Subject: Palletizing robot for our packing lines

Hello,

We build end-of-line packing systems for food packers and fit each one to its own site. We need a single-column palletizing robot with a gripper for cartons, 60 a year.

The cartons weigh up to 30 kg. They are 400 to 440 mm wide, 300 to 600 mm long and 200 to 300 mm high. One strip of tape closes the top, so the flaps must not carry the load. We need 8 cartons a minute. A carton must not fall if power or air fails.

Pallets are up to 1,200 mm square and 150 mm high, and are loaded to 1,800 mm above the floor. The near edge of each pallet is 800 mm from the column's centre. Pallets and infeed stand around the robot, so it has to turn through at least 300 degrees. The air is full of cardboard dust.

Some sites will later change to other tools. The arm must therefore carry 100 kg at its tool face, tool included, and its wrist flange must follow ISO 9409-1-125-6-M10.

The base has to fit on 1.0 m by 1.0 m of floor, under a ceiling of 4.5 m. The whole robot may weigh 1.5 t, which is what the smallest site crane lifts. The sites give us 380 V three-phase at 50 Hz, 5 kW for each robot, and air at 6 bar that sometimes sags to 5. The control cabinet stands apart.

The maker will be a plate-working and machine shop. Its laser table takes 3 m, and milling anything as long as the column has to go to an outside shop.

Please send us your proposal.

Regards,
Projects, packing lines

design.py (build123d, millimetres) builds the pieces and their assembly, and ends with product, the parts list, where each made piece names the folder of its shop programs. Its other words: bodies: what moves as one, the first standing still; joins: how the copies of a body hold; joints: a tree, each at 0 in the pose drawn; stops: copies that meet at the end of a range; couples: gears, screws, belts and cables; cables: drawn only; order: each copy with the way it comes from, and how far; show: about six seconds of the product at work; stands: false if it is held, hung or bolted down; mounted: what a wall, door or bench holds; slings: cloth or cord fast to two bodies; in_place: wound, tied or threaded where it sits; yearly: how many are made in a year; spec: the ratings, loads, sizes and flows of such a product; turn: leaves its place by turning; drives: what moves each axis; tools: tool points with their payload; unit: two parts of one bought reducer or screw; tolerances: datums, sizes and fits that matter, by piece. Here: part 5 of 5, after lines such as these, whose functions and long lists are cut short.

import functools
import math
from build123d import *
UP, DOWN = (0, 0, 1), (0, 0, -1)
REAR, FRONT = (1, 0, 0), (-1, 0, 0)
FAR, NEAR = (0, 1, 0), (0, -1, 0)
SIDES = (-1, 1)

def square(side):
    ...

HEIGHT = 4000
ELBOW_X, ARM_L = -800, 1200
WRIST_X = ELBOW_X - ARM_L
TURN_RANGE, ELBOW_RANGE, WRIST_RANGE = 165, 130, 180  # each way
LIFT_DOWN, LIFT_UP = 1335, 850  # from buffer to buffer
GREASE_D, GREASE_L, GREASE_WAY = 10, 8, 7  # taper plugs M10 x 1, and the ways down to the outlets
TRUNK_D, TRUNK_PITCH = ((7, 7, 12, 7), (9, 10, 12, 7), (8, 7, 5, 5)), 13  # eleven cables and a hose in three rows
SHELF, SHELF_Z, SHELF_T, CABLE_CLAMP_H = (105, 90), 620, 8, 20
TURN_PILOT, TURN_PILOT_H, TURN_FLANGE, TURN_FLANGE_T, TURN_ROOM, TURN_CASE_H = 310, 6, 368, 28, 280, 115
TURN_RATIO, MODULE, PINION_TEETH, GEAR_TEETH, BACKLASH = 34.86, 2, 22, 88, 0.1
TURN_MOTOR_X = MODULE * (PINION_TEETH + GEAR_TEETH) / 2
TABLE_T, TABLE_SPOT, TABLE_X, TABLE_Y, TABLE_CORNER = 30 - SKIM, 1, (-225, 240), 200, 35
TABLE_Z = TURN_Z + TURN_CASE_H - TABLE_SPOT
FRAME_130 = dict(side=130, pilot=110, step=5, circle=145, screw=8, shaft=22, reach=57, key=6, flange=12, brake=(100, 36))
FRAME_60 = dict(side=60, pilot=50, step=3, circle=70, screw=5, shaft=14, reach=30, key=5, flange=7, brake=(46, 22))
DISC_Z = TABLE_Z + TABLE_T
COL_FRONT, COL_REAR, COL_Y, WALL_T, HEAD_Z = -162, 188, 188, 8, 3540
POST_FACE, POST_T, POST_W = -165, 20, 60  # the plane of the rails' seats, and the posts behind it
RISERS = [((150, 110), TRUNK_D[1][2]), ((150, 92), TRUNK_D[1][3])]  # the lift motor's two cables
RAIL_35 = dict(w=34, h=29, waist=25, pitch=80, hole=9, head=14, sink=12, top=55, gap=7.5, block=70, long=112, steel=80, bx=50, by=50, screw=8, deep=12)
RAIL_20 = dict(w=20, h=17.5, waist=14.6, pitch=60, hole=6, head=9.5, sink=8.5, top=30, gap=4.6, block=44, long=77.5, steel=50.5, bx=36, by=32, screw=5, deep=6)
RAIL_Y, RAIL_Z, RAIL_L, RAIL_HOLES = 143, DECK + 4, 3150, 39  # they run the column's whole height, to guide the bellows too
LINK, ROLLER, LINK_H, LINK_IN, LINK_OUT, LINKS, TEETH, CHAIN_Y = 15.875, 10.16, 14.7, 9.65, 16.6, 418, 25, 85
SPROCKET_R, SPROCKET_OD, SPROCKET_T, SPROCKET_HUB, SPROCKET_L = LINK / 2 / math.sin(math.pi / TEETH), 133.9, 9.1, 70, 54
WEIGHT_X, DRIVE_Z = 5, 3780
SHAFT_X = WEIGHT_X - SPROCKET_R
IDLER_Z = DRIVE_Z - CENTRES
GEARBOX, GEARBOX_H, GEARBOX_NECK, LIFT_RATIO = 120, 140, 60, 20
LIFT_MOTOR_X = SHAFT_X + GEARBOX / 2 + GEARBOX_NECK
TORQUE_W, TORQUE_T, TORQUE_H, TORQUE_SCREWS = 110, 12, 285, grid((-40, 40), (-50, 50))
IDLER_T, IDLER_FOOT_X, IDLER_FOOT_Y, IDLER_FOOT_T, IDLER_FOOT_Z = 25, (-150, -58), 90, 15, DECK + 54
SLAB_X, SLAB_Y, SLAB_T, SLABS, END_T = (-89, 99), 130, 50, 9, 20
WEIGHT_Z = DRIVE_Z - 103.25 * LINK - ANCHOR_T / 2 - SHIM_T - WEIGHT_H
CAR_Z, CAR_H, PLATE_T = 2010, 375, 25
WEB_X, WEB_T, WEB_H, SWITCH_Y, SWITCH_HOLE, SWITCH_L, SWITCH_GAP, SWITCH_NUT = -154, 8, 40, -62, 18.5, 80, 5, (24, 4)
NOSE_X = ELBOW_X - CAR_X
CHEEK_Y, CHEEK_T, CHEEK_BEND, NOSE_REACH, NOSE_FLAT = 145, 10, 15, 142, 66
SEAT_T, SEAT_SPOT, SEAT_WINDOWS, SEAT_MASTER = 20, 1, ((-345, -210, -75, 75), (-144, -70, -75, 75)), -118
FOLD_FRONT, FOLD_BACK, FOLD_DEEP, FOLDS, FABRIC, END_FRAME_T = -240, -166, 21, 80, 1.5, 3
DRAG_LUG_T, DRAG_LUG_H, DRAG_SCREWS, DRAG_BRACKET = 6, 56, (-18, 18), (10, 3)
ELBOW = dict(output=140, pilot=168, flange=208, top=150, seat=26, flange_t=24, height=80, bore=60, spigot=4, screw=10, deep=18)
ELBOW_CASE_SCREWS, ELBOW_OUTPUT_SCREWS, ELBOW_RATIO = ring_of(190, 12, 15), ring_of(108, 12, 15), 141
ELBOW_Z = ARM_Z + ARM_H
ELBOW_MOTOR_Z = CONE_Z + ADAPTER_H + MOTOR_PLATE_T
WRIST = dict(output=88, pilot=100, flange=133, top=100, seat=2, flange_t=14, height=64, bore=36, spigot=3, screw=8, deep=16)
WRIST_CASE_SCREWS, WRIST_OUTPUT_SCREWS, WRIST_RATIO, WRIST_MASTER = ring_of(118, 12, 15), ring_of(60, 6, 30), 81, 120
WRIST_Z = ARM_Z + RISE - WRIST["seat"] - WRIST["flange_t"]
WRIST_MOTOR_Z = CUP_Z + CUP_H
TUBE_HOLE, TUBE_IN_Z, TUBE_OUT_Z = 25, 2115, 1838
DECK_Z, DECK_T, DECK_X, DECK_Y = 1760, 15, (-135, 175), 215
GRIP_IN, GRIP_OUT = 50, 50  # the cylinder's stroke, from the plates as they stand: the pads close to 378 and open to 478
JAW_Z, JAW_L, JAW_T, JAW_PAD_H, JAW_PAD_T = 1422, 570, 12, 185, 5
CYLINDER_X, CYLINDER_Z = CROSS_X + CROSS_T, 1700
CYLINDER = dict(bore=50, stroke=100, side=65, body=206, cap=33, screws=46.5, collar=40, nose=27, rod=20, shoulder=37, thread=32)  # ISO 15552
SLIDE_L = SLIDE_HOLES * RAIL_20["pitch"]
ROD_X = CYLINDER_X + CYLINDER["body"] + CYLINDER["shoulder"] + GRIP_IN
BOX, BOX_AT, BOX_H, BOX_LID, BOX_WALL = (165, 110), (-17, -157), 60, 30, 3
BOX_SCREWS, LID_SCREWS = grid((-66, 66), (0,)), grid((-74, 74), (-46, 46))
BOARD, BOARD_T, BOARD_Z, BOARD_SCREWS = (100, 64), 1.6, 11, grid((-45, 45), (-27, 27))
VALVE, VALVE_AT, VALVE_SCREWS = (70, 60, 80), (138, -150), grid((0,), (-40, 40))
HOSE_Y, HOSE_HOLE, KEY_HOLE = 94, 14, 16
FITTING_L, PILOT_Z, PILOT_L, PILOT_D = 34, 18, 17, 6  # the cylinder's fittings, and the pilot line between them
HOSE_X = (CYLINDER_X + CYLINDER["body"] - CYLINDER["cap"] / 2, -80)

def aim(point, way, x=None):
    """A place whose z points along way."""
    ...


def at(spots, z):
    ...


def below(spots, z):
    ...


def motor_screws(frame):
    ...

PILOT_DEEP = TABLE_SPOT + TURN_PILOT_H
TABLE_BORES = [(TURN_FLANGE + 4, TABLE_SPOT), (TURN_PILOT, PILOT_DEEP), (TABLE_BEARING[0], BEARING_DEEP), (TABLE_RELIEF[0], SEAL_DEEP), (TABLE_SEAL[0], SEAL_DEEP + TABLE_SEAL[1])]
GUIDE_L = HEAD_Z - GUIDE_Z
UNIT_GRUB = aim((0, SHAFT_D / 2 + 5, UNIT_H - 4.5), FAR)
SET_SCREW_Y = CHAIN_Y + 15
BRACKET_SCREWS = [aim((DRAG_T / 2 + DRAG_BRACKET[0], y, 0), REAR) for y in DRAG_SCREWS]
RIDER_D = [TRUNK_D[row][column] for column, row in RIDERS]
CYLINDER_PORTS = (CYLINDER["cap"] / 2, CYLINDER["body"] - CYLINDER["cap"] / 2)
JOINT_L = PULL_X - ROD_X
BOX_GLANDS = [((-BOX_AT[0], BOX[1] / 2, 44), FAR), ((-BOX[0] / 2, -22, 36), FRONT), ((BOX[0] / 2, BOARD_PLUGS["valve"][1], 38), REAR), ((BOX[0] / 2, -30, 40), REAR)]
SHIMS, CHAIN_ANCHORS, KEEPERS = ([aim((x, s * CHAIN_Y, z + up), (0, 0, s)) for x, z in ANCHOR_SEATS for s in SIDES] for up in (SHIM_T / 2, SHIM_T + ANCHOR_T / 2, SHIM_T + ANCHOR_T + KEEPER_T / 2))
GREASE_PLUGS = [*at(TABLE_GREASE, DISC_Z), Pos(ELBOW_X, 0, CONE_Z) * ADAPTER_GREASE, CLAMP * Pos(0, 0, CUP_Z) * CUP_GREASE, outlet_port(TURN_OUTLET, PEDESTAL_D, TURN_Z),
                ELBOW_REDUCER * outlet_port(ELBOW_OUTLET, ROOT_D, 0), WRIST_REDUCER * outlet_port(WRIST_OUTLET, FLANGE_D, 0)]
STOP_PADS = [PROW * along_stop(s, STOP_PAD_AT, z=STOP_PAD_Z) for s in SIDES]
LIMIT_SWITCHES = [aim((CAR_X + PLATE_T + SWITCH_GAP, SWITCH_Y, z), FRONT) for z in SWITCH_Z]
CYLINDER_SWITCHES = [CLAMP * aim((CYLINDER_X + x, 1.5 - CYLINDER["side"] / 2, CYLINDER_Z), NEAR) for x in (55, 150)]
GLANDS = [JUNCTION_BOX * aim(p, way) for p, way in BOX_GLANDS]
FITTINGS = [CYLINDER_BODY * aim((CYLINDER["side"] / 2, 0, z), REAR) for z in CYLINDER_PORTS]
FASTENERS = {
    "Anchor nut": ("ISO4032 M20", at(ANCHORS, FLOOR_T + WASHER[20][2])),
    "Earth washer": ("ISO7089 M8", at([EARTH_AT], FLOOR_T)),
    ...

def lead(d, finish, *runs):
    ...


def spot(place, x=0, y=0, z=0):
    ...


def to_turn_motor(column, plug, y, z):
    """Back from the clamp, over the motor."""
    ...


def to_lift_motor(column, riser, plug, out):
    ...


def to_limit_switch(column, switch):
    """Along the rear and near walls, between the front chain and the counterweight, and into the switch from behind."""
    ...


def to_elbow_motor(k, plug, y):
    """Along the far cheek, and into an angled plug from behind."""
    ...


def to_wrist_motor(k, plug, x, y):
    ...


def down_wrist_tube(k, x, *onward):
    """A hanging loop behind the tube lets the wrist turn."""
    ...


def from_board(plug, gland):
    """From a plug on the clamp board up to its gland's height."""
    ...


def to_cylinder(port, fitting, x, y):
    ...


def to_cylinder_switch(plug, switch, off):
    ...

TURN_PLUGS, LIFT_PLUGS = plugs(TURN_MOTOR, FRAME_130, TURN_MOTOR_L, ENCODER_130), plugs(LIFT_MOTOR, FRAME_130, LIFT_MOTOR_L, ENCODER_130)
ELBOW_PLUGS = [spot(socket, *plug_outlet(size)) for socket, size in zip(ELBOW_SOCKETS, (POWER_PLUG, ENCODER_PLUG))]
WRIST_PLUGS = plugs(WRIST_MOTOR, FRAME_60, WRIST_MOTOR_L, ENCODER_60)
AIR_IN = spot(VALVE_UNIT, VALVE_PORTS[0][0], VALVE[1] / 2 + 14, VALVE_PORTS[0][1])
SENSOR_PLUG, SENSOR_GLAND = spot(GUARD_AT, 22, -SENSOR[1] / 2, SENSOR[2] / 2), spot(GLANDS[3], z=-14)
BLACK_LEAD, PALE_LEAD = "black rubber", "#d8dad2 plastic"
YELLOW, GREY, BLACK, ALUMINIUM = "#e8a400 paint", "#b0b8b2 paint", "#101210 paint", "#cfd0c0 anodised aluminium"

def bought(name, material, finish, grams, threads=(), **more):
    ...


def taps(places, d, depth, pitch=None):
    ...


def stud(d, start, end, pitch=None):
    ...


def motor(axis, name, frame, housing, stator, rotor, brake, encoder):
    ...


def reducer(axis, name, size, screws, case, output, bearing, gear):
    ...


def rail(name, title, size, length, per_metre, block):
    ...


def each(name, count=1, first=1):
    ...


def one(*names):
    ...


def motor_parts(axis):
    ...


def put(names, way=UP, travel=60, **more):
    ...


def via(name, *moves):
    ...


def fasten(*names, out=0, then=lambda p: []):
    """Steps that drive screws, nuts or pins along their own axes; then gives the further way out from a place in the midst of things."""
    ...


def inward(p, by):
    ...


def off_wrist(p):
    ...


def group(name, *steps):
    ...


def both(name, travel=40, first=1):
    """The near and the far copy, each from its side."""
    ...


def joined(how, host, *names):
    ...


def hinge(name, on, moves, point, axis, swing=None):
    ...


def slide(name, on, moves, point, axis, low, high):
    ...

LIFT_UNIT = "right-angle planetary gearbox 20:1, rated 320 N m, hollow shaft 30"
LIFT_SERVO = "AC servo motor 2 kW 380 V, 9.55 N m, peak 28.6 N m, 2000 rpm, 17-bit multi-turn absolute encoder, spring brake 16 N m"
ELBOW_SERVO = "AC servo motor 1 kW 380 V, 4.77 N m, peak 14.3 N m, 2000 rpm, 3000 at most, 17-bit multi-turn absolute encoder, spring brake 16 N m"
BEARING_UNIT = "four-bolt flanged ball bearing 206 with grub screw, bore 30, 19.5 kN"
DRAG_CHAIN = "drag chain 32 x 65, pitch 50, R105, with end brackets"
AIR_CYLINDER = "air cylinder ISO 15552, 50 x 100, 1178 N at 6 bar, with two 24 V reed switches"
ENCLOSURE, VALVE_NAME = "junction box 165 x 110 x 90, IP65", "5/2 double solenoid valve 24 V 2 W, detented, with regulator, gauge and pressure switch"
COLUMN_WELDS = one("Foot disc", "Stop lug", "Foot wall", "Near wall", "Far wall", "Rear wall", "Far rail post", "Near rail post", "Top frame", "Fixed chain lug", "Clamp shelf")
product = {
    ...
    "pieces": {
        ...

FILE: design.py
        "Grease plug": bought("taper screw plug DIN 906 M10 x 1", "steel", "blackened steel", 4, stud(GREASE_D, 0, -GREASE_L, 1)),
        "Pinion washer": bought("shaft end washer 8.4 x 30 x 3", "steel", "blackened steel", 15),
        **motor("Turn", "AC servo motor 1.5 kW 380 V, 7.16 N m, peak 21.5 N m, 2000 rpm, 17-bit multi-turn absolute encoder, spring brake 16 N m", FRAME_130, 1900, 3400, 1900, 1700, 400),
        **motor("Lift", LIFT_SERVO, FRAME_130, 2300, 5000, 2500, 1700, 400),
        **motor("Elbow", ELBOW_SERVO, FRAME_130, 1700, 2400, 1450, 1700, 400),
        "Elbow power plug": bought(ELBOW_SERVO, "zinc", "#141414 paint", 110),
        "Elbow encoder plug": bought(ELBOW_SERVO, "zinc", "#141414 paint", 45),
        **motor("Wrist", "AC servo motor 0.4 kW, 1.27 N m, peak 3.8 N m, 3000 rpm, 17-bit multi-turn absolute encoder, spring brake 1.5 N m", FRAME_60, 300, 350, 240, 220, 120),
        **reducer("Elbow", "cycloidal reducer RV-100N, 141:1, rated 1000 N m, main bearings 4000 N m", ELBOW, ELBOW_OUTPUT_SCREWS, 5500, 7400, 500, 420),
        **reducer("Wrist", "cycloidal reducer RV-25N, 81:1, rated 245 N m, main bearings 784 N m", WRIST, WRIST_OUTPUT_SCREWS, 1500, 2000, 150, 170),
        "Lift gearbox case": bought(LIFT_UNIT, "aluminium and steel", "#30343a paint", 10500, taps([aim((LIFT_MOTOR_X - SHAFT_X, y, z), REAR) for y, z in motor_screws(FRAME_130)], 8, 18)
                                    + taps([aim((-GEARBOX / 2, y, z), FRONT) for y, z in TORQUE_SCREWS], 8, 16)),
        "Lift gearbox output": bought(LIFT_UNIT, "steel", "steel", 4000),
        "Lift gearbox input": bought(LIFT_UNIT, "steel", "steel", 350),
        "Lifting point": bought("swivelling lifting point M24, screw 36 long, rated 2000 kg in a side pull", "forged steel", "zinc steel", 1400, stud(24, 0, -36)),
        "Column grommet": bought("slit six-way cable grommet for a 50 mm hole, 8 mm panel", "rubber", "black rubber", 25),
        "Riser clamp": bought("slit two-way cable clamp insert for a 35 x 45 window", "rubber", "black rubber", 30),
        "Hose bush": bought("push-in cable bush for a 14 mm hole", "rubber", "black rubber", 1),
        "Port plug": bought("push-in hole plug for a 100 mm hole", "rubber", "black rubber", 35),
        "Arm grommet": bought("slit four-way cable grommet for a 32 mm hole, 5 mm panel", "rubber", "black rubber", 8),
        "Tube bush": bought("push-in cable bush for a 25 mm hole", "rubber", "black rubber", 2),
        "Tube plug": bought("push-in hole plug for a 25 mm hole", "rubber", "white rubber", 4),
        **rail("Lift rail", f"profile rail and carriage 35, standard, {RAIL_L} long, 49.5 kN", RAIL_35, RAIL_L, 6.3, 1450),
        **rail("Slide rail", f"profile rail and carriage 20, standard, {SLIDE_L} long, 17.8 kN", RAIL_20, SLIDE_L, 2.2, 300),
        "Limit switch": bought("inductive proximity switch M18, 24 V, 8 mm", "brass", "nickel", 70, stud(18, 0, -SWITCH_L)),
        "Switch nut": bought("thin hexagon nut M18 x 1", "brass", "nickel", 8, taps([Pos(0, 0, SWITCH_NUT[1])], 18, SWITCH_NUT[1])),
        "Sprocket key": bought("round-ended key 8 x 7 x 50, DIN 6885", "steel C45", "steel", 21),
        "Gearbox key": bought("round-ended key 8 x 7 x 90, DIN 6885", "steel C45", "steel", 39),
        "Sprocket": bought("sprocket 10B-1, 25 teeth, hardened, double hub 54 long, bore 30, keyway 8", "steel C45", "steel", 1940, taps([aim((0, SPROCKET_HUB / 2, SET_SCREW_Y - CHAIN_Y), FAR)], 8, 16.7)),
        "Flange bearing housing": bought(BEARING_UNIT, "cast iron", "green paint", 960),
        "Flange bearing ring": bought(BEARING_UNIT, "bearing steel 100Cr6", "bright steel", 140, taps([UNIT_GRUB], 6, 5)),
        "Lift chain": bought(f"roller chain 10B-1, simplex, {LINKS} pitches", "steel", "grey steel", 6300),
        "Lower bellows": bought(f"pleated way cover, coated fabric, 376 x 74, {FOLDS} folds", "fabric", "#080808 fabric", 1500),
        "Upper bellows": bought(f"pleated way cover, coated fabric, 376 x 74, {FOLDS} folds", "fabric", "#080808 fabric", 1500),
        "Drag chain": bought(DRAG_CHAIN, "PA6", "black plastic", 2100, flexible=True),
        "Drag chain bracket": bought(DRAG_CHAIN, "zinc", "black paint", 250, taps(BRACKET_SCREWS, 6, DRAG_BRACKET[0])),
        "Cylinder body": bought(AIR_CYLINDER, "aluminium", "dark grey paint", 1120, taps(below(square(CYLINDER["screws"]), 0), 8, 16) + taps([aim((CYLINDER["side"] / 2, 0, z), REAR) for z in CYLINDER_PORTS], 13.16, 10, 1.337)),
        "Cylinder rod": bought(AIR_CYLINDER, "chromed steel C45", "chrome", 620, stud(16, 0, CYLINDER["thread"], 1.5)),
        "Floating joint": bought("floating joint M16 x 1.5", "steel", "zinc steel", 480, taps([aim((0, 0, 0), DOWN)], 16, 34, 1.5) + stud(16, JOINT_L, JOINT_L + 18, 1.5)),
        "Air fitting": bought("push-in flow control fitting G1/4, tube 8, with a branch for tube 6", "brass", "nickel", 45, stud(13.16, 0, -8, 1.337)),
        "Check valve": bought("pilot-operated check valve with flow control G1/4, tube 8, pilot tube 6", "brass", "nickel", 80, stud(13.16, 0, -8, 1.337)),
        "Cylinder switch": bought(AIR_CYLINDER, "PA6", "black plastic", 10),
        "Junction box": bought(ENCLOSURE, "ABS", "#9aa090 plastic", 170, taps(at(BOARD_SCREWS, BOARD_Z), 3, 7) + taps(at(LID_SCREWS, BOX_H), 4, 12) + taps([aim(p, way) for p, way in BOX_GLANDS], 16, BOX_WALL, 1.5)),
        "Junction box lid": bought("lid for " + ENCLOSURE, "ABS", "#cdd2cc plastic", 110),
        "Box gland": bought("cable gland M16 x 1.5", "PA6", "black plastic", 8, stud(16, 0, -8, 1.5)),
        "Valve unit": bought(VALVE_NAME, "aluminium", "black paint", 620),
        "Pressure gauge": bought(VALVE_NAME, "steel", "white paint", 50),
        "Carton sensor": bought("photoelectric diffuse sensor 24 V", "ABS", "#4a4a3c plastic", 45),
        **{name: {"bought": kind, "finish": GREY if name in ("Guide pad screw", "Access cover screw", "Skirt screw") else "zinc steel"} for name, (kind, _) in FASTENERS.items()},
    },
    "bodies": {
        "base": ["Floor plate-1"],
        "column": COLUMN_WELDS + one("Turn reducer case", "Turn O-ring", "Turntable", "Cable tube seal", "Turn case screw", "Turn motor screw", "Foot dowel", "Foot screw", "Access cover",
                                     "Access cover screw", "Column grommet", "Rail screw", "Guide pad screw", "Guide top screw", "Idler foot", "Idler stand", "Idler bearing screw", "Idler bearing nut",
                                     "Head plate", "Torque plate", "Head roof", "Head cover back", "Head dowel", "Head screw", "Head cover screw", "Drive bearing screw", "Drive bearing nut", "Torque plate screw",
                                     "Lift gearbox case", "Lift motor screw", "Bellows screw, thread lock", "Fixed chain screw", "Lower bellows", "Upper bellows", "Drag chain", "Drag chain bracket",
                                     "Drum skirt", "Skirt screw", "Idler bearing washer", "Riser clamp", "Cable clamp", "Parking screw", "Parking nut",
                                     "Idler stud", "Lower idler washer", "Lower idler nut", "Upper idler washer", "Upper idler nut")
        + [copy for name, count in (("Turn main bearing", 2), ("Rail strip", 6), ("Diaphragm", 5), ("Cross tie", 5), ("Stop bar", 2), ("Side gusset", 4), ("Rear gusset", 2), ("Eye boss", 2), ("Lifting point", 2), ("Lift rail", 2),
                                    ("Lift buffer", 2), ("Limit switch", 2), ("Guide bar", 2), ("Guide pad", 4), ("Bellows guide", 2), ("Head stand", 2), ("Head cover side", 2), ("Flange bearing housing", 4),
                                    ("Lift chain", 2), ("Stop web", 2), ("Parking boss", 2), ("Switch nut", 4), ("Grease plug", 2)) for copy in each(name, count)]
        + motor_parts("Turn") + motor_parts("Lift") + ["Bellows frame-1", "Bellows frame-4", "Gear bearing outer ring-2"],
        "turn gear": one("Turn centre gear") + each("Gear bearing inner ring", 2),
        "turn rotor": one("Turn motor rotor", "Turn pinion", "Pinion washer", "Pinion screw, thread lock"),
        "drive shaft": one("Drive shaft", "Gearbox key", "Lift gearbox output", "Drive set screw", "Drive grub screw") + each("Sprocket", 2) + each("Sprocket key", 2) + each("Flange bearing ring", 2),
        "idler shaft": one("Idler shaft", "Idler set screw", "Idler grub screw") + each("Sprocket", 2, 3) + each("Sprocket key", 2, 3) + each("Flange bearing ring", 2, 3),
        "lift rotor": one("Lift motor rotor", "Lift gearbox input", "Lift gear screw, thread lock"),
        "counterweight": one("Tie rod", "Tie rod nut", "Shoe washer", "Shoe screw") + each("Weight end plate", 2) + each("Weight slab", SLABS) + each("Guide shoe", 4) + each("Chain anchor", 2, 3)
        + each("Anchor screw", 4, 5) + each("Chain keeper", 2, 3) + each("Anchor shim", 2, 3),
        "carriage": one("Carriage plate", "Chain yoke", "Near cheek", "Far cheek", "Elbow seat", "Carriage sole", "Carriage prow", "Cable tray", "Moving chain lug", "Block screw", "Yoke screw", "Stop pad screw", "Tray screw, thread lock",
                        "Carriage bellows screw, thread lock", "Moving chain screw", "Elbow reducer case", "Elbow O-ring", "Elbow adapter", "Elbow motor plate", "Elbow case screw", "Elbow plate screw", "Elbow motor screw",
                        "Prow web", "Carriage clamp", "Elbow power plug", "Elbow encoder plug")
        + each("Lift rail block", 4) + each("Carriage wing", 2) + each("Elbow stop pad", 2) + each("Bellows frame", 2, 2) + each("Chain anchor", 2) + each("Anchor screw", 4) + each("Chain keeper", 2)
        + ["Drag chain bracket-2", "Grease plug-3"] + each("Anchor shim", 2) + each("Port plug", 2) + each("Elbow main bearing", 2) + motor_parts("Elbow"),
        "elbow rotor": one("Elbow motor rotor", "Elbow reducer input", "Elbow gear screw, thread lock"),
        "arm": one("Arm root", "Arm belly", "Arm back", "Near arm side", "Far arm side", "Arm tip", "Cable bush", "Arm grommet", "Elbow reducer output", "Elbow output screw", "Bush screw", "Wrist reducer case",
                   "Wrist O-ring", "Wrist adapter", "Wrist case screw", "Wrist adapter screw", "Wrist motor screw", "Tip cover", "Tip cover screw") + each("Wrist main bearing", 2) + motor_parts("Wrist") + ["Grease plug-4", "Grease plug-6"],
        "wrist rotor": one("Wrist motor rotor", "Wrist reducer input", "Wrist gear screw, thread lock"),
        "wrist": one("Wrist reducer output", "Tool flange", "Tube cap", "Wrist tube", "Tube foot", "Tube plug", "Clamp deck", "Cross member", "Fixed jaw", "Jaw header", "Jaw pad", "Cylinder body", "Junction box",
                     "Junction box lid", "Clamp board", "Valve unit", "Pressure gauge", "Wrist output screw", "Flange dowel", "Flange screw", "Tube foot screw", "Slide rail screw", "Beam screw", "Cross member screw",
                     "Cylinder screw", "Fixed jaw screw", "Header screw", "Header end screw", "Box screw", "Board screw", "Lid screw", "Valve screw", "Air fitting", "Check valve")
        + each("Tube bush", 2) + each("Hose bush", 2) + each("Clamp beam", 2) + each("Slide rail", 2) + each("Cylinder switch", 2) + each("Box gland", 4) + ["Grease plug-7"],
        "jaw": one("Jaw slider", "Moving jaw", "Pull lug", "Cylinder rod", "Floating joint", "Sensor bracket", "Carton sensor", "Slider screw", "Knee screw", "Pull lug screw", "Moving jaw screw", "Sensor bracket screw",
                   "Sensor screw") + each("Slide rail block", 4) + each("Jaw knee", 2) + ["Jaw pad-2"],
    },
    # The welds are MIG seams, and each weldment gets its finish as one; the beads are left undrawn
    "joins": [
        *joined("weld", "Floor plate-1", "Pedestal ring-1", "Pedestal cone-1", "Stop block-1", "Connector box-1", *each("Pedestal rib", 4)),
        *joined("weld", "Connector box roof-1", "Connector box-1", "Pedestal cone-1"),
        *joined("weld", "Pedestal ring-1", "Pedestal flange-1", "Pedestal cone-1", *each("Pedestal rib", 4)),
        ["Stop post-1", "Stop foot-1", "weld"], ["Turn buffer-1", "Stop post-1", "press"],
        *joined("press", "Turntable-1", "Cable tube seal-1", *each("Foot dowel")),
        *joined("press", "Turn centre gear-1", *each("Gear bearing inner ring", 2)), ["Trunk bush-1", "Pedestal flange-1", "press"], ["Trunk bush-2", "Cable tube-1", "press"],
        ["Cable clamp-1", "Clamp shelf-1", "press"], ["Carriage clamp-1", "Elbow seat-1", "press"],
        ["Column grommet-1", "Far wall-1", "press"], ["Arm grommet-1", "Far arm side-1", "press"],
        *joined("weld", "Foot disc-1", "Stop lug-1", "Foot wall-1", "Far wall-1", "Rear wall-1", "Far rail post-1", "Near rail post-1", *each("Side gusset", 4), *each("Rear gusset", 2)),
        *joined("weld", "Rear wall-1", "Foot wall-1", "Near wall-1", "Far wall-1", "Top frame-1", *each("Diaphragm", 5), *each("Rear gusset", 2)),
        *joined("weld", "Near wall-1", "Foot wall-1", "Near rail post-1", "Eye boss-1", "Top frame-1", "Side gusset-1", "Side gusset-2", *each("Diaphragm", 5), *each("Cross tie", 5)),
        *joined("weld", "Far wall-1", "Far rail post-1", "Eye boss-2", "Top frame-1", "Fixed chain lug-1", "Side gusset-3", "Side gusset-4", *each("Diaphragm", 5), *each("Cross tie", 5)),
        *joined("weld", "Near rail post-1", *each("Rail strip", 3), *each("Stop bar", 2), *each("Stop web", 2)),
        *joined("weld", "Far rail post-1", *each("Rail strip", 3, 4), *each("Stop bar", 2), *each("Stop web", 2)),
        ["Stop web-1", "Stop bar-1", "weld"], ["Stop web-2", "Stop bar-2", "weld"],
        *joined("weld", "Clamp shelf-1", "Rear wall-1", "Far wall-1"), *joined("weld", "Rear wall-1", *each("Parking boss", 2)),
        *joined("weld", "Guide bar-1", *each("Guide pad", 2)), *joined("weld", "Guide bar-2", *each("Guide pad", 2, 3)),
        ["Idler stand-1", "Idler foot-1", "weld"],
        *joined("weld", "Head plate-1", "Torque plate-1", *each("Head stand", 2), *each("Bellows guide", 2)), *joined("weld", "Head roof-1", *each("Head stand", 2), *each("Bellows guide", 2)),
        *joined("press", "Top frame-1", *each("Head dowel")), ["Riser clamp-1", "Head plate-1", "press"],
        *joined("weld", "Head cover back-1", *each("Head cover side", 2)),
        *joined("weld", "Carriage plate-1", "Near cheek-1", "Far cheek-1", "Elbow seat-1", "Carriage sole-1", *each("Carriage wing", 2)),
        *joined("weld", "Near cheek-1", "Far cheek-1", "Elbow seat-1", "Carriage sole-1"), *joined("weld", "Far cheek-1", "Elbow seat-1", "Carriage sole-1", "Moving chain lug-1"),
        *joined("weld", "Carriage prow-1", "Elbow seat-1", "Prow web-1", "Near cheek-1", "Far cheek-1"), *joined("weld", "Prow web-1", "Near cheek-1", "Far cheek-1"),
        *joined("press", "Carriage plate-1", *each("Port plug", 2)),
        *joined("weld", "Arm belly-1", "Arm root-1", "Arm tip-1", "Near arm side-1", "Far arm side-1"), *joined("weld", "Arm back-1", "Arm root-1", "Arm tip-1", "Near arm side-1", "Far arm side-1"),
        *joined("weld", "Wrist tube-1", "Tube cap-1", "Tube foot-1"), *joined("press", "Wrist tube-1", "Tube plug-1", *each("Tube bush", 2)),
        ["Flange dowel-1", "Tool flange-1", "press"], *joined("press", "Clamp deck-1", *each("Hose bush", 2)),
        ["Jaw pad-1", "Fixed jaw-1", "glue"], ["Jaw pad-2", "Moving jaw-1", "glue"],
        *joined("glue", "Lower bellows-1", *each("Bellows frame", 2)), *joined("glue", "Upper bellows-1", *each("Bellows frame", 2, 3)),
    ],
    "joints": [
        hinge("turn", "base", "column", (0, 0, TABLE_Z), UP, TURN_RANGE),
        slide("lift", "column", "carriage", (POST_FACE, 0, CAR_Z + CAR_H / 2), UP, -LIFT_DOWN, LIFT_UP),
        hinge("elbow", "carriage", "arm", (ELBOW_X, 0, ELBOW_Z), UP, ELBOW_RANGE),
        hinge("wrist", "arm", "wrist", (WRIST_X, 0, WRIST_Z), UP, WRIST_RANGE),
        slide("clamp", "wrist", "jaw", (WRIST_X + ROD_X, 0, CYLINDER_Z), REAR, -GRIP_IN, GRIP_OUT),
        slide("counterweight", "column", "counterweight", (WEIGHT_X, 0, WEIGHT_Z), UP, -LIFT_UP, LIFT_DOWN),
        hinge("turn gear", "column", "turn gear", (0, 0, TABLE_Z), UP),
        hinge("turn rotor", "column", "turn rotor", (TURN_MOTOR_X, 0, DISC_Z), UP),
        hinge("drive shaft", "column", "drive shaft", (SHAFT_X, 0, DRIVE_Z), FAR),
        hinge("idler shaft", "column", "idler shaft", (SHAFT_X, 0, IDLER_Z), FAR),
        hinge("lift rotor", "column", "lift rotor", (LIFT_MOTOR_X, 0, DRIVE_Z), REAR),
        hinge("elbow rotor", "carriage", "elbow rotor", (ELBOW_X, 0, ELBOW_MOTOR_Z), UP),
        hinge("wrist rotor", "arm", "wrist rotor", (WRIST_X, 0, WRIST_MOTOR_Z), UP),
    ],
    # Past the controller's limits, the lug meets the turn buffer at 166 degrees, and the arm its pads at 132; the wrist has no hard stop.
    # The pads take a runaway at full speed in 13 of their 25. One of the turn bends the stop post by about 17, which spares lug and pedestal; it is then unscrewed and renewed.
    "stops": [
        {"joint": "lift", "at": -LIFT_DOWN, "between": ["Chain yoke-1", "Lift buffer-1"]},
        {"joint": "lift", "at": LIFT_UP, "between": ["Chain yoke-1", "Lift buffer-2"]},
        {"joint": "clamp", "at": -GRIP_IN, "between": ["Cylinder rod-1", "Cylinder body-1"]},
        {"joint": "clamp", "at": GRIP_OUT, "between": ["Cylinder rod-1", "Cylinder body-1"]},
    ],
    "couples": [
        {"follows": "turn gear", "drive": "turn", "ratio": -TURN_RATIO, "between": ["Turn centre gear-1", "Turn reducer shaft-1"], "unit": True},
        {"follows": "turn rotor", "drive": "turn gear", "ratio": -GEAR_TEETH / PINION_TEETH, "between": ["Turn pinion-1", "Turn centre gear-1"]},
        *[couple for k in (1, 2) for couple in (
            {"follows": "drive shaft", "drive": "lift", "ratio": 360 / (TEETH * LINK), "between": [f"Sprocket-{k}", f"Chain anchor-{k}"], "belt": f"Lift chain-{k}"},
            {"follows": "idler shaft", "drive": "drive shaft", "between": [f"Sprocket-{k + 2}", f"Sprocket-{k}"], "belt": f"Lift chain-{k}"},
            {"follows": "counterweight", "drive": "drive shaft", "ratio": -TEETH * LINK / 360, "between": [f"Chain anchor-{k + 2}", f"Sprocket-{k}"], "belt": f"Lift chain-{k}"})],
        {"follows": "lift rotor", "drive": "drive shaft", "ratio": LIFT_RATIO, "between": ["Lift gearbox input-1", "Lift gearbox output-1"], "unit": True},
        {"follows": "elbow rotor", "drive": "elbow", "ratio": ELBOW_RATIO, "between": ["Elbow reducer input-1", "Elbow reducer output-1"], "unit": True},
        {"follows": "wrist rotor", "drive": "wrist", "ratio": WRIST_RATIO, "between": ["Wrist reducer input-1", "Wrist reducer output-1"], "unit": True},
    ],
    # The bellows fold and the drag chain rolls, and none of them comes taut or stops the carriage
    "slings": [["Lower bellows-1", "column", "carriage"], ["Upper bellows-1", "column", "carriage"], ["Drag chain-1", "column", "carriage"]],
    # Motor torque times ratio, at 80% through a cycloidal reducer and 90% through the lift; the clamp pulls at 5 and 6 bar.
    # The speeds are each axis's own. Together the controller holds the tool to 3 m/s and 6 m/s2, which at the rated load and full height
    # asks 570 N m of the wrist's main bearings and 6200 N m of the turn's. With a carton it holds the tool to 3.5 m/s2.
    "drives": [
        {"joint": "turn", "by": ["Turn motor stator-1", "Turn motor rotor-1"], "rated": 800, "peak": 2400, "speed": 85, "brake": True},
        {"joint": "lift", "by": ["Lift motor stator-1", "Lift motor rotor-1"], "rated": 2700, "peak": 8000, "speed": 660, "brake": True},
        {"joint": "elbow", "by": ["Elbow motor stator-1", "Elbow motor rotor-1"], "rated": 540, "peak": 1600, "speed": 110, "brake": True},
        {"joint": "wrist", "by": ["Wrist motor stator-1", "Wrist motor rotor-1"], "rated": 80, "peak": 240, "speed": 220, "brake": True},
        {"joint": "clamp", "by": ["Cylinder body-1", "Cylinder rod-1"], "rated": 825, "peak": 990, "speed": 250},
    ],
    "tools": [{"on": "Tube foot-1", "at": [WRIST_X, 0, DECK_Z], "payload_kg": 100}, {"on": "Clamp deck-1", "at": [WRIST_X, 0, JAW_Z + JAW_PAD_H / 2], "payload_kg": 30}],

    # Supply: the cabinet takes 3 x 380 V, 5 kW through its breaker. Its stop buttons and guards work a two-channel stop of category 1: the drives ramp every axis down,
    # with a carton at 3.5 m/s2 at most, and after 0.9 s the safety relay drops their contactor and the brakes' 24 V. If the mains fail, all four spring brakes close by themselves,
    # and with the rated load stop the turn in about 25 degrees and the elbow in about 16. The lift's brake may then stop a falling carriage with a carton at up to 11 m/s2, which the grip must be tested for.
    # Power socket, drive outputs of 0 to 380 V: turn 4.5 A (13.5 peak), 4 x 1.5 mm2; lift 6 A (18 peak), 4 x 2.5 mm2; elbow 3.2 A (9.6 peak), 4 x 1 mm2; wrist, 0 to 220 V, 2.6 A (7.8 peak), 4 x 0.75 mm2.
    # Brakes, 24 V 4 A from the cabinet: each motor's power cable has a pair from its drive's brake output, 0.8 A, and 0.3 A at the wrist.
    # Earth: the cabinet's lead ends under the floor plate's earth screw, and column, carriage and arm are earthed through their motors' cables; the clamp has only 24 V.
    # Signal socket, encoders: 5 V 0.2 A, serial data and 3.6 V from the cabinet's battery, which keeps the count of turns; one shielded cable each.
    # Signal socket, control, 24 V 2 A from the cabinet: the two limit switches go to its inputs; the tool cable feeds the clamp board,
    # and that the valve's two coils and pressure switch, two cylinder switches and the carton sensor.
    # Air: 6 bar through the base coupling and an 8 mm hose to the regulator and valve, and two hoses on to the cylinder. The check valve in the rod side's port
    # keeps the grip if the air fails, and lets go only when the opening line's pressure reaches it by the pilot hose; under 4 bar the pressure switch stops the robot.
    "cables": [
        lead(TRUNK_D[0][2], BLACK_LEAD, *to_turn_motor(2, TURN_PLUGS[0], -150, SHELF_Z + 80)),
        lead(TRUNK_D[0][3], BLACK_LEAD, *to_turn_motor(3, TURN_PLUGS[1], -115, SHELF_Z + 55)),
        lead(TRUNK_D[1][2], BLACK_LEAD, *to_lift_motor(2, RISERS[0][0], LIFT_PLUGS[0], 150)),
        lead(TRUNK_D[1][3], BLACK_LEAD, *to_lift_motor(3, RISERS[1][0], LIFT_PLUGS[1], 125)),
        lead(TRUNK_D[2][3], BLACK_LEAD, *to_limit_switch(3, LIMIT_SWITCHES[0])),
        lead(TRUNK_D[2][2], BLACK_LEAD, *to_limit_switch(2, LIMIT_SWITCHES[1])),
        lead(RIDER_D[0], BLACK_LEAD, *down_wrist_tube(0, -4.5, (WRIST_X - 4.5, -70, TUBE_OUT_Z), spot(GLANDS[0], z=25), *from_board("tool", 0)[::-1])),
        lead(RIDER_D[1], BLACK_LEAD, *to_wrist_motor(1, WRIST_PLUGS[0], 0, 125)),
        lead(RIDER_D[2], BLACK_LEAD, *down_wrist_tube(2, 4.5, (WRIST_X + 4.5, -66, TUBE_OUT_Z), (AIR_IN[0], -66, AIR_IN[2]), AIR_IN)),
        lead(RIDER_D[3], BLACK_LEAD, *to_wrist_motor(3, WRIST_PLUGS[1], 14, 110)),
        lead(RIDER_D[4], BLACK_LEAD, *to_elbow_motor(4, ELBOW_PLUGS[0], 110)),
        lead(RIDER_D[5], BLACK_LEAD, *to_elbow_motor(5, ELBOW_PLUGS[1], 122)),
        lead(PILOT_D, PALE_LEAD, ("wrist", [spot(FITTINGS[0], 0, PILOT_L, PILOT_Z), spot(FITTINGS[1], 0, -PILOT_L, PILOT_Z)])),
        lead(8, PALE_LEAD, *to_cylinder(1, FITTINGS[1], HOSE_X[0], HOSE_Y)),
        lead(8, PALE_LEAD, *to_cylinder(2, FITTINGS[0], HOSE_X[1], HOSE_Y + 24)),
        lead(5, BLACK_LEAD, ("wrist", [*from_board("valve", 2), spot(GLANDS[2], z=VALVE_AT[0] - VALVE[0] / 2 - BOX_AT[0] - BOX[0] / 2)])),
        lead(4, BLACK_LEAD, *to_cylinder_switch("closed", CYLINDER_SWITCHES[0], -2.5)),
        lead(4, BLACK_LEAD, *to_cylinder_switch("open", CYLINDER_SWITCHES[1], 2.5)),
        lead(6, PALE_LEAD, ("wrist", [*from_board("carton", 3), SENSOR_GLAND, spot(GLANDS[3], z=28), (WRIST_X + 110, -205, 1860), (WRIST_X + 135, -215, 1855)]),
             ("jaw", [(SENSOR_PLUG[0], SENSOR_PLUG[1], 1660), SENSOR_PLUG])),
    ],
    "order": [
        *put("Floor plate-1"), *put("Pedestal ring-1", travel=160), *put(each("Pedestal rib", 4), travel=160), *put("Stop block-1", travel=160), *put("Pedestal cone-1", travel=300), *put("Pedestal flange-1"),
        *put("Connector box-1", FAR, 100), *put("Connector box roof-1", FAR, 100), *put("Trunk bush-1", DOWN, 20), *put("Grease plug-5", GREASE_PLUGS[4].z_axis.direction, 12),
        *group("stop", put("Stop foot-1"), put("Stop post-1"), put("Turn buffer-1", travel=135)), *put("@stop"), *fasten("Stop screw"),
        *group("connectors", put("Connector plate-1"), put(one("Power socket", "Signal socket", "Air coupling"), FAR, 30), fasten("Socket screw"), put("Coupling nut-1", NEAR, 20)),
        *put("@connectors", FAR, 40), *fasten("Connector plate screw"),
        *fasten("Earth washer", "Earth screw"), *put(each("Floor anchor", 8), travel=80), *put(each("Anchor washer", 8), travel=50), *put(each("Anchor nut"), travel=50),
        *put("Cable tube-1", travel=20), *fasten("Cable tube screw"),
        *put(one("Turn reducer shaft", "Turn reducer case") + each("Turn main bearing", 2), travel=160), *fasten("Turn shaft screw"), *put("Turn O-ring-1", travel=40),
        *group("centre gear", put("Turn centre gear-1"), *[put([f"Gear bearing outer ring-{k}", f"Gear bearing inner ring-{k}"], way, 20) for k, way in ((1, DOWN), (2, UP))]), *put("@centre gear", travel=120),
        *group("turntable", put("Turntable-1"), put("Cable tube seal-1", DOWN, 35), fasten("Foot dowel"), put(each("Grease plug", 2), travel=12)),
        *put("@turntable"), *fasten("Turn case screw"), *put("Trunk bush-2", travel=20),
        *group("turn motor", put(motor_parts("Turn") + ["Turn motor rotor-1"]), put("Turn pinion-1", DOWN), put("Pinion washer-1", DOWN, 10), fasten("Pinion screw, thread lock")),
        *put("@turn motor", travel=90), *fasten("Turn motor screw"),
        *group("column", put("Foot disc-1"), put("Stop lug-1", DOWN), put("Rear wall-1"), put("Far wall-1", FAR), put(each("Diaphragm", 5), NEAR, 400), put(each("Cross tie", 5), NEAR, 400), put("Eye boss-2", NEAR),
               put("Clamp shelf-1", NEAR, 300), put(each("Parking boss", 2), NEAR, 220),
               put("Foot wall-1", NEAR), put("Near wall-1", NEAR), via("Eye boss-1", (0, 5, 0), (-150, 0, 0)), put(one("Far rail post", "Near rail post"), FRONT), put(each("Stop bar", 2), FRONT), put("Top frame-1"),
               put(each("Stop web", 2), FRONT), put(each("Rail strip", 6), FRONT), put(each("Side gusset", 2), NEAR), put(each("Side gusset", 2, 3), FAR), put(each("Rear gusset", 2), REAR), put("Fixed chain lug-1", FAR), put("Drum skirt-1", DOWN, 240), fasten("Skirt screw"),
               put(each("Lift rail", 2), FRONT), fasten("Rail screw", "Head dowel"), both("Lifting point"), put("Column grommet-1", FAR, 15), put("Cable clamp-1", travel=25),
               put("Lift buffer-1", UP, 30), put("Lift buffer-2", DOWN, 30),
               *[group(f"parking screw {k}", put(f"Parking screw-{k}"), put(f"Parking nut-{k}", FRONT, 90)) + put(f"@parking screw {k}", REAR, 70) for k in (1, 2)],
               *[group(f"limit switch {k}", put(f"Limit switch-{k}"), put(f"Switch nut-{k}", FRONT, 55)) + put(f"@limit switch {k}", FRONT, 60) for k in (1, 2)], put(each("Switch nut", 2, 3), REAR, 25),
               *[group(f"guide {k}", put(f"Guide bar-{k}"), put(each("Guide pad", 2, 2 * k - 1), (0, s, 0))) + via(f"@guide {k}", (0, -80 * s, 0), (0, 0, GUIDE_L + 20)) for k, s in zip((1, 2), SIDES)],
               fasten("Guide pad screw")),
        *put("@column", travel=450), *fasten("Foot screw", then=lambda p: [(p.X, 0, 0)]),
        *fasten("Idler stud", out=40, then=lambda p: [(-200, 0, 0)]), *put(each("Lower idler nut"), travel=65), *put(each("Lower idler washer"), travel=50),
        *group("idler", put("Idler foot-1"), put("Idler stand-1"), *[put([f"Flange bearing housing-{k}", f"Flange bearing ring-{k}"], (0, s, 0)) for k, s in zip((3, 4), SIDES)],
               fasten("Idler bearing screw", "Idler bearing washer", "Idler bearing nut"), put("Idler shaft-1", FAR, 250), put(each("Sprocket key", 2, 3), DOWN, 10), fasten("Idler grub screw"),
               both("Sprocket", 65, 3), fasten("Idler set screw")),
        *via("@idler", (0, 0, 46), (65, 0, 0), (0, 0, HEAD_Z - IDLER_FOOT_Z)), *put(each("Upper idler washer"), travel=32), *put(each("Upper idler nut"), travel=32),
        *group("weight", put("Weight end plate-1"), *[put(name) for name in each("Weight slab", SLABS)], put("Weight end plate-2"), fasten("Tie rod", "Tie rod nut"),
               put(each("Guide shoe", 2), DOWN), put(each("Guide shoe", 2, 3)), fasten("Shoe washer", "Shoe screw")),
        *put("@weight", travel=2000),  # onto the lower parking screw, which is run back and locked once the chains are anchored
        *put(["Lift rail block-1", "Lift rail block-3"], UP, 1550), *put(["Lift rail block-2", "Lift rail block-4"], UP, 1300),
        *group("head", put("Head plate-1"), put(each("Head stand", 2)), put("Torque plate-1"), put("Head roof-1"), put(each("Bellows guide", 2), FRONT), put("Riser clamp-1", travel=25)), *put("@head"), *fasten("Head screw", "Guide top screw"),
        *group("lift drive", put("Drive shaft-1"), put("Gearbox key-1", travel=10), put(one("Lift gearbox case", "Lift gearbox output"), FAR, 230), put(each("Sprocket key", 2), travel=10),
               both("Sprocket", 90), fasten("Drive set screw"), *[put([f"Flange bearing housing-{k}", f"Flange bearing ring-{k}"], (0, s, 0)) for k, s in zip((1, 2), SIDES)],
               fasten("Drive grub screw"), group("lift motor", put(motor_parts("Lift") + ["Lift motor rotor-1"]), put("Lift gearbox input-1", FRONT), fasten("Lift gear screw, thread lock", out=35)),
               put("@lift motor", REAR, 80), fasten("Lift motor screw")),
        *put("@lift drive", REAR, 330), *fasten("Drive bearing screw", "Torque plate screw"), *fasten("Drive bearing nut", out=20, then=lambda p: [(math.copysign(400, p.X - SHAFT_X), 0, 0)]),
        *group("carriage", put("Carriage plate-1"), put("Elbow seat-1", FRONT), put("Carriage prow-1", DOWN), put("Prow web-1", DOWN), put("Carriage sole-1", DOWN), put("Near cheek-1", NEAR, 160), put("Far cheek-1", FAR, 160),
               put(each("Carriage wing", 2), REAR), put("Moving chain lug-1", FAR), put("Chain yoke-1", REAR), fasten("Yoke screw"),
               *[put(f"Elbow stop pad-{k + 1}", pad.z_axis.direction, 20) for k, pad in enumerate(STOP_PADS)], fasten("Stop pad screw", out=45), put("Carriage clamp-1", travel=25),
               via("Port plug-1", (-130, 0, 0), (0, 0, -200)), via("Port plug-2", (-30, 0, 0), (0, 0, 200))),
        *put("@carriage", FRONT, 150), *fasten("Block screw", out=125, then=lambda p: [inward(p, 100), (0, 0, 400)] if abs(p.Y) < CHEEK_Y else []),
        {"put": each("Lift chain", 2), "in_place": "threaded"},  # and closed by a connecting link
        *[via(shim, (0, 0, 330), (-400, 0, 0))[0] for shim in each("Anchor shim", 4)],
        *[via(f"Chain anchor-{k + 1}", (-16, 0, 0), inward(anchor.position, 20), (0, 0, 330), (-400, 0, 0))[0] for k, anchor in enumerate(CHAIN_ANCHORS)],
        *[via(f"Chain keeper-{k + 1}", inward(keeper.position, 25), (0, 0, 330), (-400, 0, 0))[0] for k, keeper in enumerate(KEEPERS)],
        *fasten("Anchor screw", out=330, then=lambda p: [(-400, 0, 0)]),
        *put(one("Elbow reducer case", "Elbow reducer output") + each("Elbow main bearing", 2), travel=120), *put("Elbow O-ring-1", travel=12), *put("Elbow adapter-1"), *fasten("Elbow case screw"),
        *put("Grease plug-3", REAR, 12), *put("Elbow motor plate-1"), *fasten("Elbow plate screw"),
        *group("elbow motor", put(motor_parts("Elbow") + one("Elbow motor rotor", "Elbow power plug", "Elbow encoder plug")), put("Elbow reducer input-1", DOWN), fasten("Elbow gear screw, thread lock", out=115)), *put("@elbow motor", travel=160), *fasten("Elbow motor screw"),
        *group("arm", put("Arm belly-1"), put("Arm root-1"), put("Arm tip-1", travel=100), put("Near arm side-1", NEAR), put("Far arm side-1", FAR), put("Arm back-1"), put("Arm grommet-1", FAR, 12),
               put("Grease plug-6", GREASE_PLUGS[5].z_axis.direction, 12)),
        *via("@arm", (0, 0, -6), (-260, 0, 0)), *fasten("Elbow output screw", out=120), *put("Cable bush-1", DOWN, 20), *fasten("Bush screw"), *put("Cable tray-1", FRONT, 120), *fasten("Tray screw, thread lock"),
        *put(one("Wrist reducer case", "Wrist reducer output") + each("Wrist main bearing", 2), DOWN, 70), *fasten("Wrist case screw"), *put("Wrist O-ring-1", travel=12), *put("Wrist adapter-1"), *fasten("Wrist adapter screw"),
        *put("Grease plug-4", FRONT, 40), *put("Tip cover-1", travel=80), *fasten("Tip cover screw"),
        *group("wrist motor", put(motor_parts("Wrist") + ["Wrist motor rotor-1"]), put("Wrist reducer input-1", DOWN, 35), fasten("Wrist gear screw, thread lock", out=75)), *put("@wrist motor", travel=100), *fasten("Wrist motor screw"),
        *group("tool flange", put("Tool flange-1"), put("Flange dowel-1", DOWN, 25)),  # pressed on the bench, so that no force goes through the reducer
        *put("@tool flange", DOWN, 20), *fasten("Wrist output screw"), *put("Grease plug-7", GREASE_PLUGS[6].z_axis.direction, 12),
        *group("tube", put("Tube foot-1"), put("Wrist tube-1"), put("Tube cap-1"), put("Tube bush-1", FAR, 12), put(["Tube bush-2", "Tube plug-1"], NEAR, 12)), *put("@tube", DOWN, 30), *fasten("Flange screw", then=lambda p: [off_wrist(p)]),
        *group("clamp", put("Clamp deck-1"), put(each("Hose bush", 2), travel=12), put(each("Slide rail", 2), DOWN), fasten("Slide rail screw"), put(each("Slide rail block", 2), FRONT, 150), put(each("Slide rail block", 2, 3), REAR, 160),
               put(each("Clamp beam", 2), DOWN), fasten("Beam screw"), put("Cross member-1", FRONT), fasten("Cross member screw"),
               group("cylinder", put(one("Cylinder body", "Cylinder rod") + each("Cylinder switch", 2)), put("Floating joint-1", REAR, 40), put("Pull lug-1", REAR, 25), put(one("Air fitting", "Check valve"), FAR, 12)),
               via("@cylinder", (6, 0, 0), (0, 0, -100)), fasten("Cylinder screw"),
               group("jaw", put("Jaw slider-1"), put("Moving jaw-1", DOWN), fasten("Moving jaw screw"), put(each("Jaw knee", 2), DOWN), fasten("Knee screw"), put("Jaw pad-2", FRONT, 20),
                     put("Sensor bracket-1", REAR), fasten("Sensor bracket screw"), put("Carton sensor-1", NEAR), fasten("Sensor screw")),
               put("@jaw", REAR, 280), fasten("Slider screw", "Pull lug screw"),
               put("Fixed jaw-1", FRONT), fasten("Fixed jaw screw"), put("Jaw header-1", FRONT), fasten("Header screw", "Header end screw"), put("Jaw pad-1", REAR, 20),
               group("box", put("Junction box-1"), *[put(f"Box gland-{k + 1}", way, 12) for k, (_, way) in enumerate(BOX_GLANDS)], put("Clamp board-1"), fasten("Board screw")),
               put("@box"), fasten("Box screw"), put("Junction box lid-1"), fasten("Lid screw"), put(one("Valve unit", "Pressure gauge"), travel=100), fasten("Valve screw")),
        *put("@clamp", DOWN, 110), *fasten("Tube foot screw", out=130, then=lambda p: [off_wrist(p)]),
        *put(["Drag chain-1", *each("Drag chain bracket", 2)], FAR, 90), *fasten("Fixed chain screw", "Moving chain screw"),
        *put(each("Bellows frame", 4), FRONT, 90), *fasten("Bellows screw, thread lock", "Carriage bellows screw, thread lock"), *put(one("Lower bellows", "Upper bellows"), FRONT, 90),
        *group("head cover", put("Head cover back-1"), both("Head cover side")), *put("@head cover", REAR, 480), *fasten("Head cover screw"),
        *put("Access cover-1", NEAR), *fasten("Access cover screw"),
    ],
    "show": [
        {"move": {"lift": -650, "clamp": GRIP_OUT, "elbow": 35, "turn": 20, "wrist": -55}, "seconds": 1.3},
        {"move": {"clamp": -32}, "seconds": 0.4},
        {"move": {"lift": 450}, "seconds": 1.7},
        {"move": {"turn": -75, "elbow": -70, "wrist": 145}, "seconds": 1.5},
        {"move": {"lift": 150}, "seconds": 0.6},
        {"move": {"clamp": GRIP_OUT}, "seconds": 0.4},
        {"move": {"lift": 0, "turn": 0, "elbow": 0, "wrist": 0, "clamp": 0}, "seconds": 1.2},
    ],
    "tolerances": {
        "Turntable": {"general": "ISO 2768-mK", "datums": [[0, TURN_FLANGE / 2, TABLE_SPOT], [0, TURN_PILOT / 2, PILOT_DEEP - 2]],
                      "features": [{"at": [0, TURN_PILOT / 2, PILOT_DEEP - 2], "size": "H7"}, {"at": [0, TABLE_BORES[2][0] / 2, PILOT_DEEP + 5], "size": "H7", "position": 0.05},
                                   {"at": [TURN_MOTOR_X, FRAME_130["pilot"] / 2, TABLE_T - 3], "size": "H7", "position": 0.05}]},
        "Elbow seat": {"general": "ISO 2768-mK", "datums": [[NOSE_X, ELBOW["flange"] / 2, SEAT_T - SEAT_SPOT], [NOSE_X, ELBOW["pilot"] / 2, SEAT_T / 2]],
                       "features": [{"at": [NOSE_X, ELBOW["pilot"] / 2, SEAT_T / 2], "size": "H7"}]},
    },
    "stands": False,
    "mounted": ["Floor plate-1", *each("Floor anchor", 8)],
    "spec": {"grams": 1300000, "size": [None, None, HEIGHT], "volts": 380, "watts": 5000},
}
